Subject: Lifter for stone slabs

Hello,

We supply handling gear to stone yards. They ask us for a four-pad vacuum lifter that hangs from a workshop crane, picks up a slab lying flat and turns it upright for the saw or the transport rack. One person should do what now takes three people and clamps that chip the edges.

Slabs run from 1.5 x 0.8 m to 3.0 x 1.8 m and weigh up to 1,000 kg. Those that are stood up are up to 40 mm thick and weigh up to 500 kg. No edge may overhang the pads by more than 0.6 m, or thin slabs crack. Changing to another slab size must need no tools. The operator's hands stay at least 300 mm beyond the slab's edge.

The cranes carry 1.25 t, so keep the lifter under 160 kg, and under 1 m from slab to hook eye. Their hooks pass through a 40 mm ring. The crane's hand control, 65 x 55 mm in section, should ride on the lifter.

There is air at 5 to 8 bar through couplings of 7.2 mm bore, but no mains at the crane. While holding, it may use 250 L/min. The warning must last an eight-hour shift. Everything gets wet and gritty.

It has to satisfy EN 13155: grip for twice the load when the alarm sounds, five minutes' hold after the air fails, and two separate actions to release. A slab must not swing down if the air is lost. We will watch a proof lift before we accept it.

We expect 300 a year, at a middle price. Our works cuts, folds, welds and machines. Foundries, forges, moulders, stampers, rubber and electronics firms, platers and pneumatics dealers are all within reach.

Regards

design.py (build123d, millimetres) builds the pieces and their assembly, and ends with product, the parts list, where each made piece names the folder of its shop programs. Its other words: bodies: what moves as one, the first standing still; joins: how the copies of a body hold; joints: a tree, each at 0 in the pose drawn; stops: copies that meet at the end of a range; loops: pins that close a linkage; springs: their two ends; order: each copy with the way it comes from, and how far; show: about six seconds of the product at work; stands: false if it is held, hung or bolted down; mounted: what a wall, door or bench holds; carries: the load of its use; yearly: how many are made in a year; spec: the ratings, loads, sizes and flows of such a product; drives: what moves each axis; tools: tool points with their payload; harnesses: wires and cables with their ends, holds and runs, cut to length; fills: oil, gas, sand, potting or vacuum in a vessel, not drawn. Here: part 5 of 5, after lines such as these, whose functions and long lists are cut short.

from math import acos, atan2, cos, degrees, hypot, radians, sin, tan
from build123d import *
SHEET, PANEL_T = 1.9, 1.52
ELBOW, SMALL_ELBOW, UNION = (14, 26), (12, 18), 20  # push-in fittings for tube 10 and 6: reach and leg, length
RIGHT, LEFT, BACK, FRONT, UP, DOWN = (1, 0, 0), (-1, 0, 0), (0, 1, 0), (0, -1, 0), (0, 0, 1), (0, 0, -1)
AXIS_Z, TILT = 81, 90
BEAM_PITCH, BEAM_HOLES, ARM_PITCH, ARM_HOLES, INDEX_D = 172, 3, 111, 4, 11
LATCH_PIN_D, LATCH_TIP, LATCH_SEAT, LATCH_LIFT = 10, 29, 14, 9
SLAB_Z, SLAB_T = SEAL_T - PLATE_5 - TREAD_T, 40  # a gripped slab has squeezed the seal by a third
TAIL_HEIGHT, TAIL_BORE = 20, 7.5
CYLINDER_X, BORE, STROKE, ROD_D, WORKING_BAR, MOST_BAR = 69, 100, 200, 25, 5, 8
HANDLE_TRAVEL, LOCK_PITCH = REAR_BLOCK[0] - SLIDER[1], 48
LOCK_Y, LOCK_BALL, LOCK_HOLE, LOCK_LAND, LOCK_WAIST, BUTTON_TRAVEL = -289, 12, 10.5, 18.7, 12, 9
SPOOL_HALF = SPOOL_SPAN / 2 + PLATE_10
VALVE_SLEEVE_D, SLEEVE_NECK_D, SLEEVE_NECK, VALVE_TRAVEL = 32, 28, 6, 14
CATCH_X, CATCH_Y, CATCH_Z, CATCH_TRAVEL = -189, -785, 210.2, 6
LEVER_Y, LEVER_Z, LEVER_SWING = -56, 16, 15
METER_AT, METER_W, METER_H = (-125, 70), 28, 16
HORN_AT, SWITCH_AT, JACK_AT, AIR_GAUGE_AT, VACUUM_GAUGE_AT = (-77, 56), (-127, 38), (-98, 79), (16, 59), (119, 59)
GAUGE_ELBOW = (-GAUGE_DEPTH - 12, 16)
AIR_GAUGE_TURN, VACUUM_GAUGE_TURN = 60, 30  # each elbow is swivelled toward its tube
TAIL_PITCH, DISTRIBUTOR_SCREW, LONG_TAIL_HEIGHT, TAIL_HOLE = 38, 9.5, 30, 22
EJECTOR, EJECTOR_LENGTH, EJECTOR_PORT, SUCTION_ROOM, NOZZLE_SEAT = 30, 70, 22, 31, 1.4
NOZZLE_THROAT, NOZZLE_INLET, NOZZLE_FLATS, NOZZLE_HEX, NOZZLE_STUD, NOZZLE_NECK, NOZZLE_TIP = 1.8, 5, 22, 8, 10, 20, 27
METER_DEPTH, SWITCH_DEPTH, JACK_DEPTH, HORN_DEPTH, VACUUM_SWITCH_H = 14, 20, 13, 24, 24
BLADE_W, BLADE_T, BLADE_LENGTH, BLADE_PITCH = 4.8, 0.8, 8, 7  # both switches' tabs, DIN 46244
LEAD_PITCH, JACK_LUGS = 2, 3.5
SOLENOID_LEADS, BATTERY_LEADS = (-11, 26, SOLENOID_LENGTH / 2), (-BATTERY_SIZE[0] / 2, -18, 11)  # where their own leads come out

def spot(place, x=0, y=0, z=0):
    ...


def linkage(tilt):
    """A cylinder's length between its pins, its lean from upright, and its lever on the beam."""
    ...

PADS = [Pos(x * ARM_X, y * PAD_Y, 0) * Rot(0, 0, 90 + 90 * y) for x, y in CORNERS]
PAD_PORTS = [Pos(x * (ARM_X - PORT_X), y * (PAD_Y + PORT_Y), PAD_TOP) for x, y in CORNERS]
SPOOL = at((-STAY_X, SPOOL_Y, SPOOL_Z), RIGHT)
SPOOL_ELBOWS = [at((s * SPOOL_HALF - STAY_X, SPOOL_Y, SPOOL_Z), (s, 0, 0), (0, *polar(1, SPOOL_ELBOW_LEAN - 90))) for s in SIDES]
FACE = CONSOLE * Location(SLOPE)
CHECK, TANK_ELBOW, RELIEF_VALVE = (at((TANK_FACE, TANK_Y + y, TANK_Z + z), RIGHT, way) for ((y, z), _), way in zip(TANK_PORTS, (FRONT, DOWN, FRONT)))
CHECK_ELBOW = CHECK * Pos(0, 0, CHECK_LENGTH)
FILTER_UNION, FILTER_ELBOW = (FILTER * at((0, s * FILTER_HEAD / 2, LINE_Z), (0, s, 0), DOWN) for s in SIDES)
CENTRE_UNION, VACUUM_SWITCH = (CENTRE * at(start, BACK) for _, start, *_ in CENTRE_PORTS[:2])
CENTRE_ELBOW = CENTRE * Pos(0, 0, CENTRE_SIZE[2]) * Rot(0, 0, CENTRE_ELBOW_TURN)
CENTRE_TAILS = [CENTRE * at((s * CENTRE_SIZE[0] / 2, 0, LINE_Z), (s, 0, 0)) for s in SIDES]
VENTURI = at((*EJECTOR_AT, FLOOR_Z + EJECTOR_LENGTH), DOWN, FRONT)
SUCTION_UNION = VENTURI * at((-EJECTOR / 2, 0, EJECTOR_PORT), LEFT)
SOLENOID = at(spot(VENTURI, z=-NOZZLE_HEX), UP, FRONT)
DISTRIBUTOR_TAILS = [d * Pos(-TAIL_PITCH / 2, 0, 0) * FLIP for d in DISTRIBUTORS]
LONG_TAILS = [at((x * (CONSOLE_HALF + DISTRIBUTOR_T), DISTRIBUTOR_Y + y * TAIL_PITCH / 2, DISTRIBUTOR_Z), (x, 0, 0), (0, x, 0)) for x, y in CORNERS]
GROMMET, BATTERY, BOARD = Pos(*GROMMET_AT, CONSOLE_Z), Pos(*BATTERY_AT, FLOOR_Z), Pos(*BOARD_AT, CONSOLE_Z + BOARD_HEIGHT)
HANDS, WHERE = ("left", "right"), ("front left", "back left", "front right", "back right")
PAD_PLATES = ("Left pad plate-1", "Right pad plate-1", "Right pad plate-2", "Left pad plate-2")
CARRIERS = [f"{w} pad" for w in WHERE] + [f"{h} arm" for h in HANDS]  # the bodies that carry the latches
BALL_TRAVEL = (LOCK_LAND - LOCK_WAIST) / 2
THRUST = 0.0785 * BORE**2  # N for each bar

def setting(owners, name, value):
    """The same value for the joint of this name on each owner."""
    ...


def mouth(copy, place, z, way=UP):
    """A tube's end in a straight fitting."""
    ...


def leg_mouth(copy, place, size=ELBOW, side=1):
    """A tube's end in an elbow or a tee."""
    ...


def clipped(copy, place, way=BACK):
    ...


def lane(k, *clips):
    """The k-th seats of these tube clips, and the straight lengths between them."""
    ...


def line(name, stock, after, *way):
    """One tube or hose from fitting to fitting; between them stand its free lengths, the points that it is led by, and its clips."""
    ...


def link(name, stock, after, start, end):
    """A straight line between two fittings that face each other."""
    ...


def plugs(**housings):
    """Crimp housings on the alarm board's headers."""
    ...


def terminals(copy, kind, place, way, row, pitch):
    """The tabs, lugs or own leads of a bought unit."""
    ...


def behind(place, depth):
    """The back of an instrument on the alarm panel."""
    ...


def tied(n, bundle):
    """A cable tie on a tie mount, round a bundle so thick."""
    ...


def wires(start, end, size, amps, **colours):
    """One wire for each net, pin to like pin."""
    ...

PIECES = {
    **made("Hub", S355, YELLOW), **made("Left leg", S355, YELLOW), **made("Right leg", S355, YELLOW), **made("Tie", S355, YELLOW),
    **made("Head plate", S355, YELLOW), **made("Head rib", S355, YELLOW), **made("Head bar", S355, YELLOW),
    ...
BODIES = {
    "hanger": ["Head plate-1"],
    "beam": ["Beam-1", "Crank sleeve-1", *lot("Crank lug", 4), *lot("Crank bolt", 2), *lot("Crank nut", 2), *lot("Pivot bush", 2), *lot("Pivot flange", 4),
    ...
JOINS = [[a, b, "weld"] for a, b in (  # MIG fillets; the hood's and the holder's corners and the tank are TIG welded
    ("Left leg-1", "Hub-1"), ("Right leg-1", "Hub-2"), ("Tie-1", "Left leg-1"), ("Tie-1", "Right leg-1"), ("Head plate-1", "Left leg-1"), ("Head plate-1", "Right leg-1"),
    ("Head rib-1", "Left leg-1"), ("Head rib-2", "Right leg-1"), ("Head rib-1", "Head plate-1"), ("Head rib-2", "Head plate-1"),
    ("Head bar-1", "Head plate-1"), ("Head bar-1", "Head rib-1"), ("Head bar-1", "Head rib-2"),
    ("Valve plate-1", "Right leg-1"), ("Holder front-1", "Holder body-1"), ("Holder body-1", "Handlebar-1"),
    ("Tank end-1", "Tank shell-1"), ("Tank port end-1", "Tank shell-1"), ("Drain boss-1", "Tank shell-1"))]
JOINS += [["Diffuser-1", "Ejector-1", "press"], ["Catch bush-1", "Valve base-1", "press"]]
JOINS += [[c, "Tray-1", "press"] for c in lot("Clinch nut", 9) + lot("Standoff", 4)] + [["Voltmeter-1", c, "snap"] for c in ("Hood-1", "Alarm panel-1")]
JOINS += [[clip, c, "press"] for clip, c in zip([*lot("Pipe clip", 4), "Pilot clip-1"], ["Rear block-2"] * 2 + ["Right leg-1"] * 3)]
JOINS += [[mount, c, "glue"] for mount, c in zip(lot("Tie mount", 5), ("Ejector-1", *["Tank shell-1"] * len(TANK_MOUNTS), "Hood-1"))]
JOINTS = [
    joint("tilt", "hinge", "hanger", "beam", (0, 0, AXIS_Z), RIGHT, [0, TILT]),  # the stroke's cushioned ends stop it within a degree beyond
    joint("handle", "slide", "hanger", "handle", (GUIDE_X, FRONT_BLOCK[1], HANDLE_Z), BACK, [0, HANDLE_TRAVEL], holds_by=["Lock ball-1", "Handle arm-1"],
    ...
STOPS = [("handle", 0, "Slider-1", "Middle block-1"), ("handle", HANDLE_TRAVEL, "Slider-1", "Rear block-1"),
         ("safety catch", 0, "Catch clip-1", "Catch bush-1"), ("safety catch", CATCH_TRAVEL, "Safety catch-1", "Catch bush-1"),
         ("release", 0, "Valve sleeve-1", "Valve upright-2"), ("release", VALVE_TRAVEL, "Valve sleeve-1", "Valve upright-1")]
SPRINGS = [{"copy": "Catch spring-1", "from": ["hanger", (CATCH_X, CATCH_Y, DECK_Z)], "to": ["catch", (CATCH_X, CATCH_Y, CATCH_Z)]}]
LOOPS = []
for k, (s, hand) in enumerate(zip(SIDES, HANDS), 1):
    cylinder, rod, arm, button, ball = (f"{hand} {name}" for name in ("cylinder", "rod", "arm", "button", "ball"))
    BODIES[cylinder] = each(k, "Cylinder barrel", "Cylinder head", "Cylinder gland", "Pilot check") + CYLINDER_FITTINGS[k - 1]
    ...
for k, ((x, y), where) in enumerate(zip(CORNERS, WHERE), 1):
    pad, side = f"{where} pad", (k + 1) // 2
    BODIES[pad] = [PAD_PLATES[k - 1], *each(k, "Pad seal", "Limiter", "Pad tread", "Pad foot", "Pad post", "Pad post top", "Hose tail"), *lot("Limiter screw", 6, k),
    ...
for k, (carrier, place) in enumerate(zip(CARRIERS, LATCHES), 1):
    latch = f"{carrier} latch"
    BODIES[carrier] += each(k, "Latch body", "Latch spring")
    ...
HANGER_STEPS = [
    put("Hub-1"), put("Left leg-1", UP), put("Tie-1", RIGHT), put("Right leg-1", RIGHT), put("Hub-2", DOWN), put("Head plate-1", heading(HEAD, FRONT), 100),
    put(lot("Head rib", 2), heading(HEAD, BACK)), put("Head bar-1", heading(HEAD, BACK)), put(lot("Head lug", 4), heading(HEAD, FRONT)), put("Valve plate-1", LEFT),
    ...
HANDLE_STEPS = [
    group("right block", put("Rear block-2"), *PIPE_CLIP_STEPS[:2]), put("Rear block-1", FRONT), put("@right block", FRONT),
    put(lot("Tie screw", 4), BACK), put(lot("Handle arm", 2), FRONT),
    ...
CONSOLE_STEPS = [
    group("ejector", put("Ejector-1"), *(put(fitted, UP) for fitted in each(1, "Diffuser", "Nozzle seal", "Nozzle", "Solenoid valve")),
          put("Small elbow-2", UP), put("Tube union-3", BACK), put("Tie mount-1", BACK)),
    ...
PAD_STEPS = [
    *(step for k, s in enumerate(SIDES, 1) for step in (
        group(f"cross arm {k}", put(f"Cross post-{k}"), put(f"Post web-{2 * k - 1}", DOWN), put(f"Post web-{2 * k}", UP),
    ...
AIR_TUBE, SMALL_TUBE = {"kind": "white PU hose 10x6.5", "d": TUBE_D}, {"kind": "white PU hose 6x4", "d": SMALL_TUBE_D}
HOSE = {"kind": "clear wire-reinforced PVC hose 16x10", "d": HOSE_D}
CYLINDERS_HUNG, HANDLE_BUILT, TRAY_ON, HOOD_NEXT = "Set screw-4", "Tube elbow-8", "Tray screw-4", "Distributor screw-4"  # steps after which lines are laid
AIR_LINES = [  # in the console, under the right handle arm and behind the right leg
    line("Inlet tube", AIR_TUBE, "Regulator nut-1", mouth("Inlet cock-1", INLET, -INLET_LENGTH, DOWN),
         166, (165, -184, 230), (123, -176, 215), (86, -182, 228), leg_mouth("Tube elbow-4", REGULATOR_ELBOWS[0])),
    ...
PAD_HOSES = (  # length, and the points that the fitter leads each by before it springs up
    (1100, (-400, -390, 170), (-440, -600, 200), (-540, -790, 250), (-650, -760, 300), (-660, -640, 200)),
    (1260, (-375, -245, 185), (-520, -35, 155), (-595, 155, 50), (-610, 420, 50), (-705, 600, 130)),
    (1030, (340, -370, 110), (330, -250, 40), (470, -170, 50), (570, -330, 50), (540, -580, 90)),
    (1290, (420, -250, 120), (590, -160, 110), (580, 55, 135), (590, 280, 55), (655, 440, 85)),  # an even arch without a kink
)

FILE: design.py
VACUUM_LINES = [
    *(line(f"{where.capitalize()} pad hose", HOSE, "Tube cap-6", mouth(f"Long tail-{k}", start, LONG_TAIL_HEIGHT), *bight, mouth(f"Hose tail-{k}", tail, TAIL_HEIGHT))
      for k, (where, start, bight, tail) in enumerate(zip(WHERE, LONG_TAILS, PAD_HOSES, PAD_PORTS), 1)),
    # The others run in the console and under the left handle arm
    *(link(f"{hand.capitalize()} link hose", HOSE, f"@distributor {k}", mouth(f"Hose tail-{k + 6}", centre, TAIL_HEIGHT), mouth(f"Hose tail-{k + 4}", side, TAIL_HEIGHT))
      for k, (hand, centre, side) in enumerate(zip(HANDS, CENTRE_TAILS, DISTRIBUTOR_TAILS), 1)),
    link("Suction tube", AIR_TUBE, "@ejector", leg_mouth("Tube elbow-13", CHECK_ELBOW), mouth("Tube union-3", SUCTION_UNION, UNION)),
    link("Filter tube", AIR_TUBE, "@centre distributor", mouth("Tube union-2", FILTER_UNION, UNION), mouth("Tube union-1", CENTRE_UNION, UNION)),
    line("Tank tube", AIR_TUBE, TRAY_ON, leg_mouth("Tube elbow-10", TANK_ELBOW), 31, clipped("Grommet-1", GROMMET * Pos(0, 0, SHEET / 2), UP),
         222, (20, -282, 140), (-55, -295, 135), *lane(3, 3, 2, 1), 248, (-150, -760, 117), leg_mouth("Tube elbow-6", SPOOL_ELBOWS[0])),
    line("Return tube", AIR_TUBE, TRAY_ON, leg_mouth("Tube elbow-11", FILTER_ELBOW), 310, (30, -192, 135), (-65, -255, 125), *lane(1, 3, 2, 1),
         181, (-95, -750, 142), leg_mouth("Tube elbow-7", SPOOL_ELBOWS[1])),
    line("Vacuum gauge tube", SMALL_TUBE, HOOD_NEXT, leg_mouth("Small elbow-3", CENTRE_ELBOW, SMALL_ELBOW), 205, (119, -348, 220), (160, -340, 212), (180, -335, 238),
         (160, -333, 258), leg_mouth("Vacuum gauge-1", FACE * Pos(*VACUUM_GAUGE_AT) * Rot(0, 0, VACUUM_GAUGE_TURN), GAUGE_ELBOW)),
]

# Current, 12 V, 0.5 A at most from the battery, fused at 1 A on the alarm board: through the mode switch to voltmeter, horn and solenoid valve.
# Charging, 19 to 24 V and 0.3 A from a plug-in adapter: from the charge socket to the board's charger, which has its own fuse.
# The board's seven plugs all differ in series or pin count, so that no two can be swapped.
LOOMS = [  # under the hood
    {"name": "Tray loom", "after": "Board screw-4",
     "ends": {**plugs(J5="PH 3", J7="XH 2"),
              "vacuum": terminals("Vacuum switch-1", f"spade {BLADE_W}", VACUUM_SWITCH * Pos(0, 0, VACUUM_SWITCH_H), UP, RIGHT, BLADE_PITCH),
              "valve": terminals("Solenoid valve-1", "lead", SOLENOID * Pos(*SOLENOID_LEADS), LEFT, BACK, LEAD_PITCH)},
     "holds": {"ejector": tied(1, 3.7), "tank right": tied(2, 4.5), "tank left": tied(3, 4.5)},
     "runs": [{"via": ["valve", 95, (114, -298, 265), (112, -298, 222), "ejector", 98, (65, -305, 218), (33, -310, 229), "tank right", 91, (-45, -309, 228), "tank left"],
               "cover": "sleeve"},
              ["vacuum", 62, (38, -313, 216), (26, -312, 228), "tank right"], ["tank left", 60, (-122, -310, 226), "J7"], ["tank left", 75, (-133, -310, 228), "J5"]],
     "wires": [*wires("J7", "valve", "AWG22", 0.4, VALVE="orange", GND="black"), *wires("J5", "vacuum", "AWG24", 0.01, WEAK="white", COMMON="brown", FULL="green")]},
    # It is wired to the instruments and tied under the roof on the bench; with the hood held above the tray it is plugged in and tied to the tank.
    {"name": "Panel loom", "after": "Tie mount-5",
     "ends": {**plugs(J2="VH 2", J3="XA 3", J4="ZH 2", J6="PH 2"),
              "socket": terminals("Charge socket-1", "solder", behind(JACK_AT, JACK_DEPTH), DOWN, RIGHT, JACK_LUGS),
              "mode": terminals("Mode switch-1", f"spade {BLADE_W}", behind(SWITCH_AT, SWITCH_DEPTH), DOWN, BACK, BLADE_PITCH),
              "meter": terminals("Voltmeter-1", "lead", behind(METER_AT, METER_DEPTH), DOWN, RIGHT, LEAD_PITCH),
              "horn": terminals("Horn-1", "lead", behind(HORN_AT, HORN_DEPTH), DOWN, RIGHT, LEAD_PITCH)},
     "holds": {"panel": {"at": (-108, -330, 282), "along": UP}, "roof": tied(5, 6), "tank": tied(4, 6)},
     "runs": [{"via": ["socket", 36, "panel"], "cover": "shrink"}, ["meter", 55, "panel"], ["horn", 80, (-88, -336, 245), "panel"], ["mode", 85, (-118, -345, 230), "panel"],
              {"via": ["panel", 52, "roof", 240, (15, -315, 284), "tank"], "cover": "braid"},
              ["tank", 60, "J2"], ["tank", 105, (-145, -330, 240), "J3"], ["tank", 120, (-155, -330, 242), "J4"], ["tank", 95, (-132, -332, 232), "J6"]],
     "wires": [*wires("J2", "socket", "AWG22", 0.3, CHARGE="violet", GND="black"), *wires("J3", "mode", "AWG22", 0.5, ALARM="yellow", FUSED="red", SAVING="blue"),
               *wires("J4", "meter", "AWG26", 0.01, VCC="red", GND="black"), *wires("J6", "horn", "AWG24", 0.03, VCC="red", HORN="grey")]},
    {"name": "Battery lead", "after": HOOD_NEXT,
     "ends": {**plugs(BT1="XH 3"), "battery": terminals("Battery-1", "lead", BATTERY * Pos(*BATTERY_LEADS), LEFT, UP, LEAD_PITCH)},
     "runs": [{"via": ["battery", 65, (-85, -354, 205), (-100, -351, 222), "BT1"], "cover": "sleeve"}],
     "wires": wires("BT1", "battery", "AWG22", 0.5, BATTERY="red", GND="black", NTC="white")},
]

product = {
    "name": "Four-pad pneumatic tilting vacuum lifter",
    "yearly": 300,
    "pieces": PIECES,
    "bodies": BODIES,
    "joins": JOINS,
    "joints": JOINTS,
    "stops": [{"joint": name, "at": value, "between": pair} for name, value, *pair in STOPS],
    "loops": LOOPS,
    "springs": SPRINGS,
    "harnesses": LOOMS + AIR_LINES + VACUUM_LINES,
    # Both cylinders drive, and are rated together at their least lever, with the slab upright; the pilot checks in their heads hold it
    "drives": [{"joint": "tilt", "by": ["Cylinder barrel-1", "Piston rod-1"], "rated": round(2 * THRUST * WORKING_BAR * linkage(TILT)[2] / 1000),
                "peak": round(2 * THRUST * MOST_BAR * linkage(TILT)[2] / 1000), "speed": 10, "brake": False}],
    # A slab of 500 kg may be tilted; the flat load of 1,000 kg stands under "carries".
    "tools": [{"on": plate, "at": spot(pad, z=SLAB_Z - SLAB_T / 2), "payload_kg": 125} for plate, pad in zip(PAD_PLATES, PADS)],
    "carries": [{"on": PAD_PLATES, "newtons": 9810}],

    "fills": [{"in": "Tank shell-1", "of": "vacuum", "litres": 2.6}],
    "stands": False,
    "mounted": ["Head plate-1"],  # it hangs by its eye on a crane's hook, free to swing, and is set down on its pads
    # Each weldment is reamed and coated before anything is fitted to it, and the console's lines are run before the hood is lowered.
    # Ejector, centre distributor and distributors are pushed onto their straight tubes and hoses, and then screwed down.
    # Bushes, pins and latches are greased; screws, knobs and studs without a lock nut take threadlocker
    "order": HANGER_STEPS + HANDLE_STEPS + CONSOLE_STEPS + PAD_STEPS,
    "show": [
        {"move": {"tilt lever": LEVER_SWING}, "seconds": 0.2}, {"move": {"tilt": TILT}, "seconds": 1.7},
        {"move": {"tilt lever": -LEVER_SWING}, "seconds": 0.3}, {"move": {"tilt": 0}, "seconds": 1.5},
        {"move": {"tilt lever": 0, "safety catch": CATCH_TRAVEL}, "seconds": 0.2}, {"move": {"release": VALVE_TRAVEL}, "seconds": 0.3},
        {"move": setting(CARRIERS, "latch", LATCH_LIFT) | setting(HANDS, "button", BUTTON_TRAVEL), "seconds": 0.3},
        {"move": setting(HANDS, "ball", BALL_TRAVEL), "seconds": 0.1},
        {"move": setting(HANDS, "arm", BEAM_PITCH) | setting(WHERE, "pad", ARM_PITCH) | {"handle": HANDLE_TRAVEL}, "seconds": 1.2},
        {"move": setting(HANDS, "ball", 0), "seconds": 0.1},
        {"move": setting(CARRIERS, "latch", 0) | setting(HANDS, "button", 0), "seconds": 0.2},
    ],
    "spec": {
        "grams": 140000,
        "size": [2030, 2080, 890],
        "volts": 12, "watts": 6,
        # N mm at the beam, and N of both cylinders together
        "work": [{"drive": "left stroke", "by": "fluid", "out": "tilt", "travel": TILT, "newtons": 510000, "rated": round(2 * THRUST * WORKING_BAR)}],
        "mates": [[PAD_PLATES[0], "G1/4 port", spot(PAD_PORTS[0]), UP], ["Tank port end-1", "G1/4 port", spot(CHECK), RIGHT],
                  ["Piston rod-1", "rod thread M20x1.5"]],
        "loads": [{"in": "Manifold-1", "bar": MOST_BAR}, {"in": "Tank shell-1", "bar": -0.8}, {"on": "Handlebar-1", "newtons": 200, "way": DOWN}],
        "flows": [  # the slide valve's 0.8 bar is below the atmosphere
            {"of": "air", "bar": 0.8, "in": spot(SPOOL, z=12 - SPOOL_HALF), "out": spot(SPOOL, z=SPOOL_HALF - 12), "bore": 4,
             "open": {"release": 0}, "shut": {"safety catch": CATCH_TRAVEL, "release": VALVE_TRAVEL}},
            {"of": "air", "bar": WORKING_BAR, "in": spot(VENTURI, z=-NOZZLE_HEX), "out": spot(VENTURI, z=EJECTOR_LENGTH - 10), "bore": NOZZLE_THROAT},
        ],
    },
}
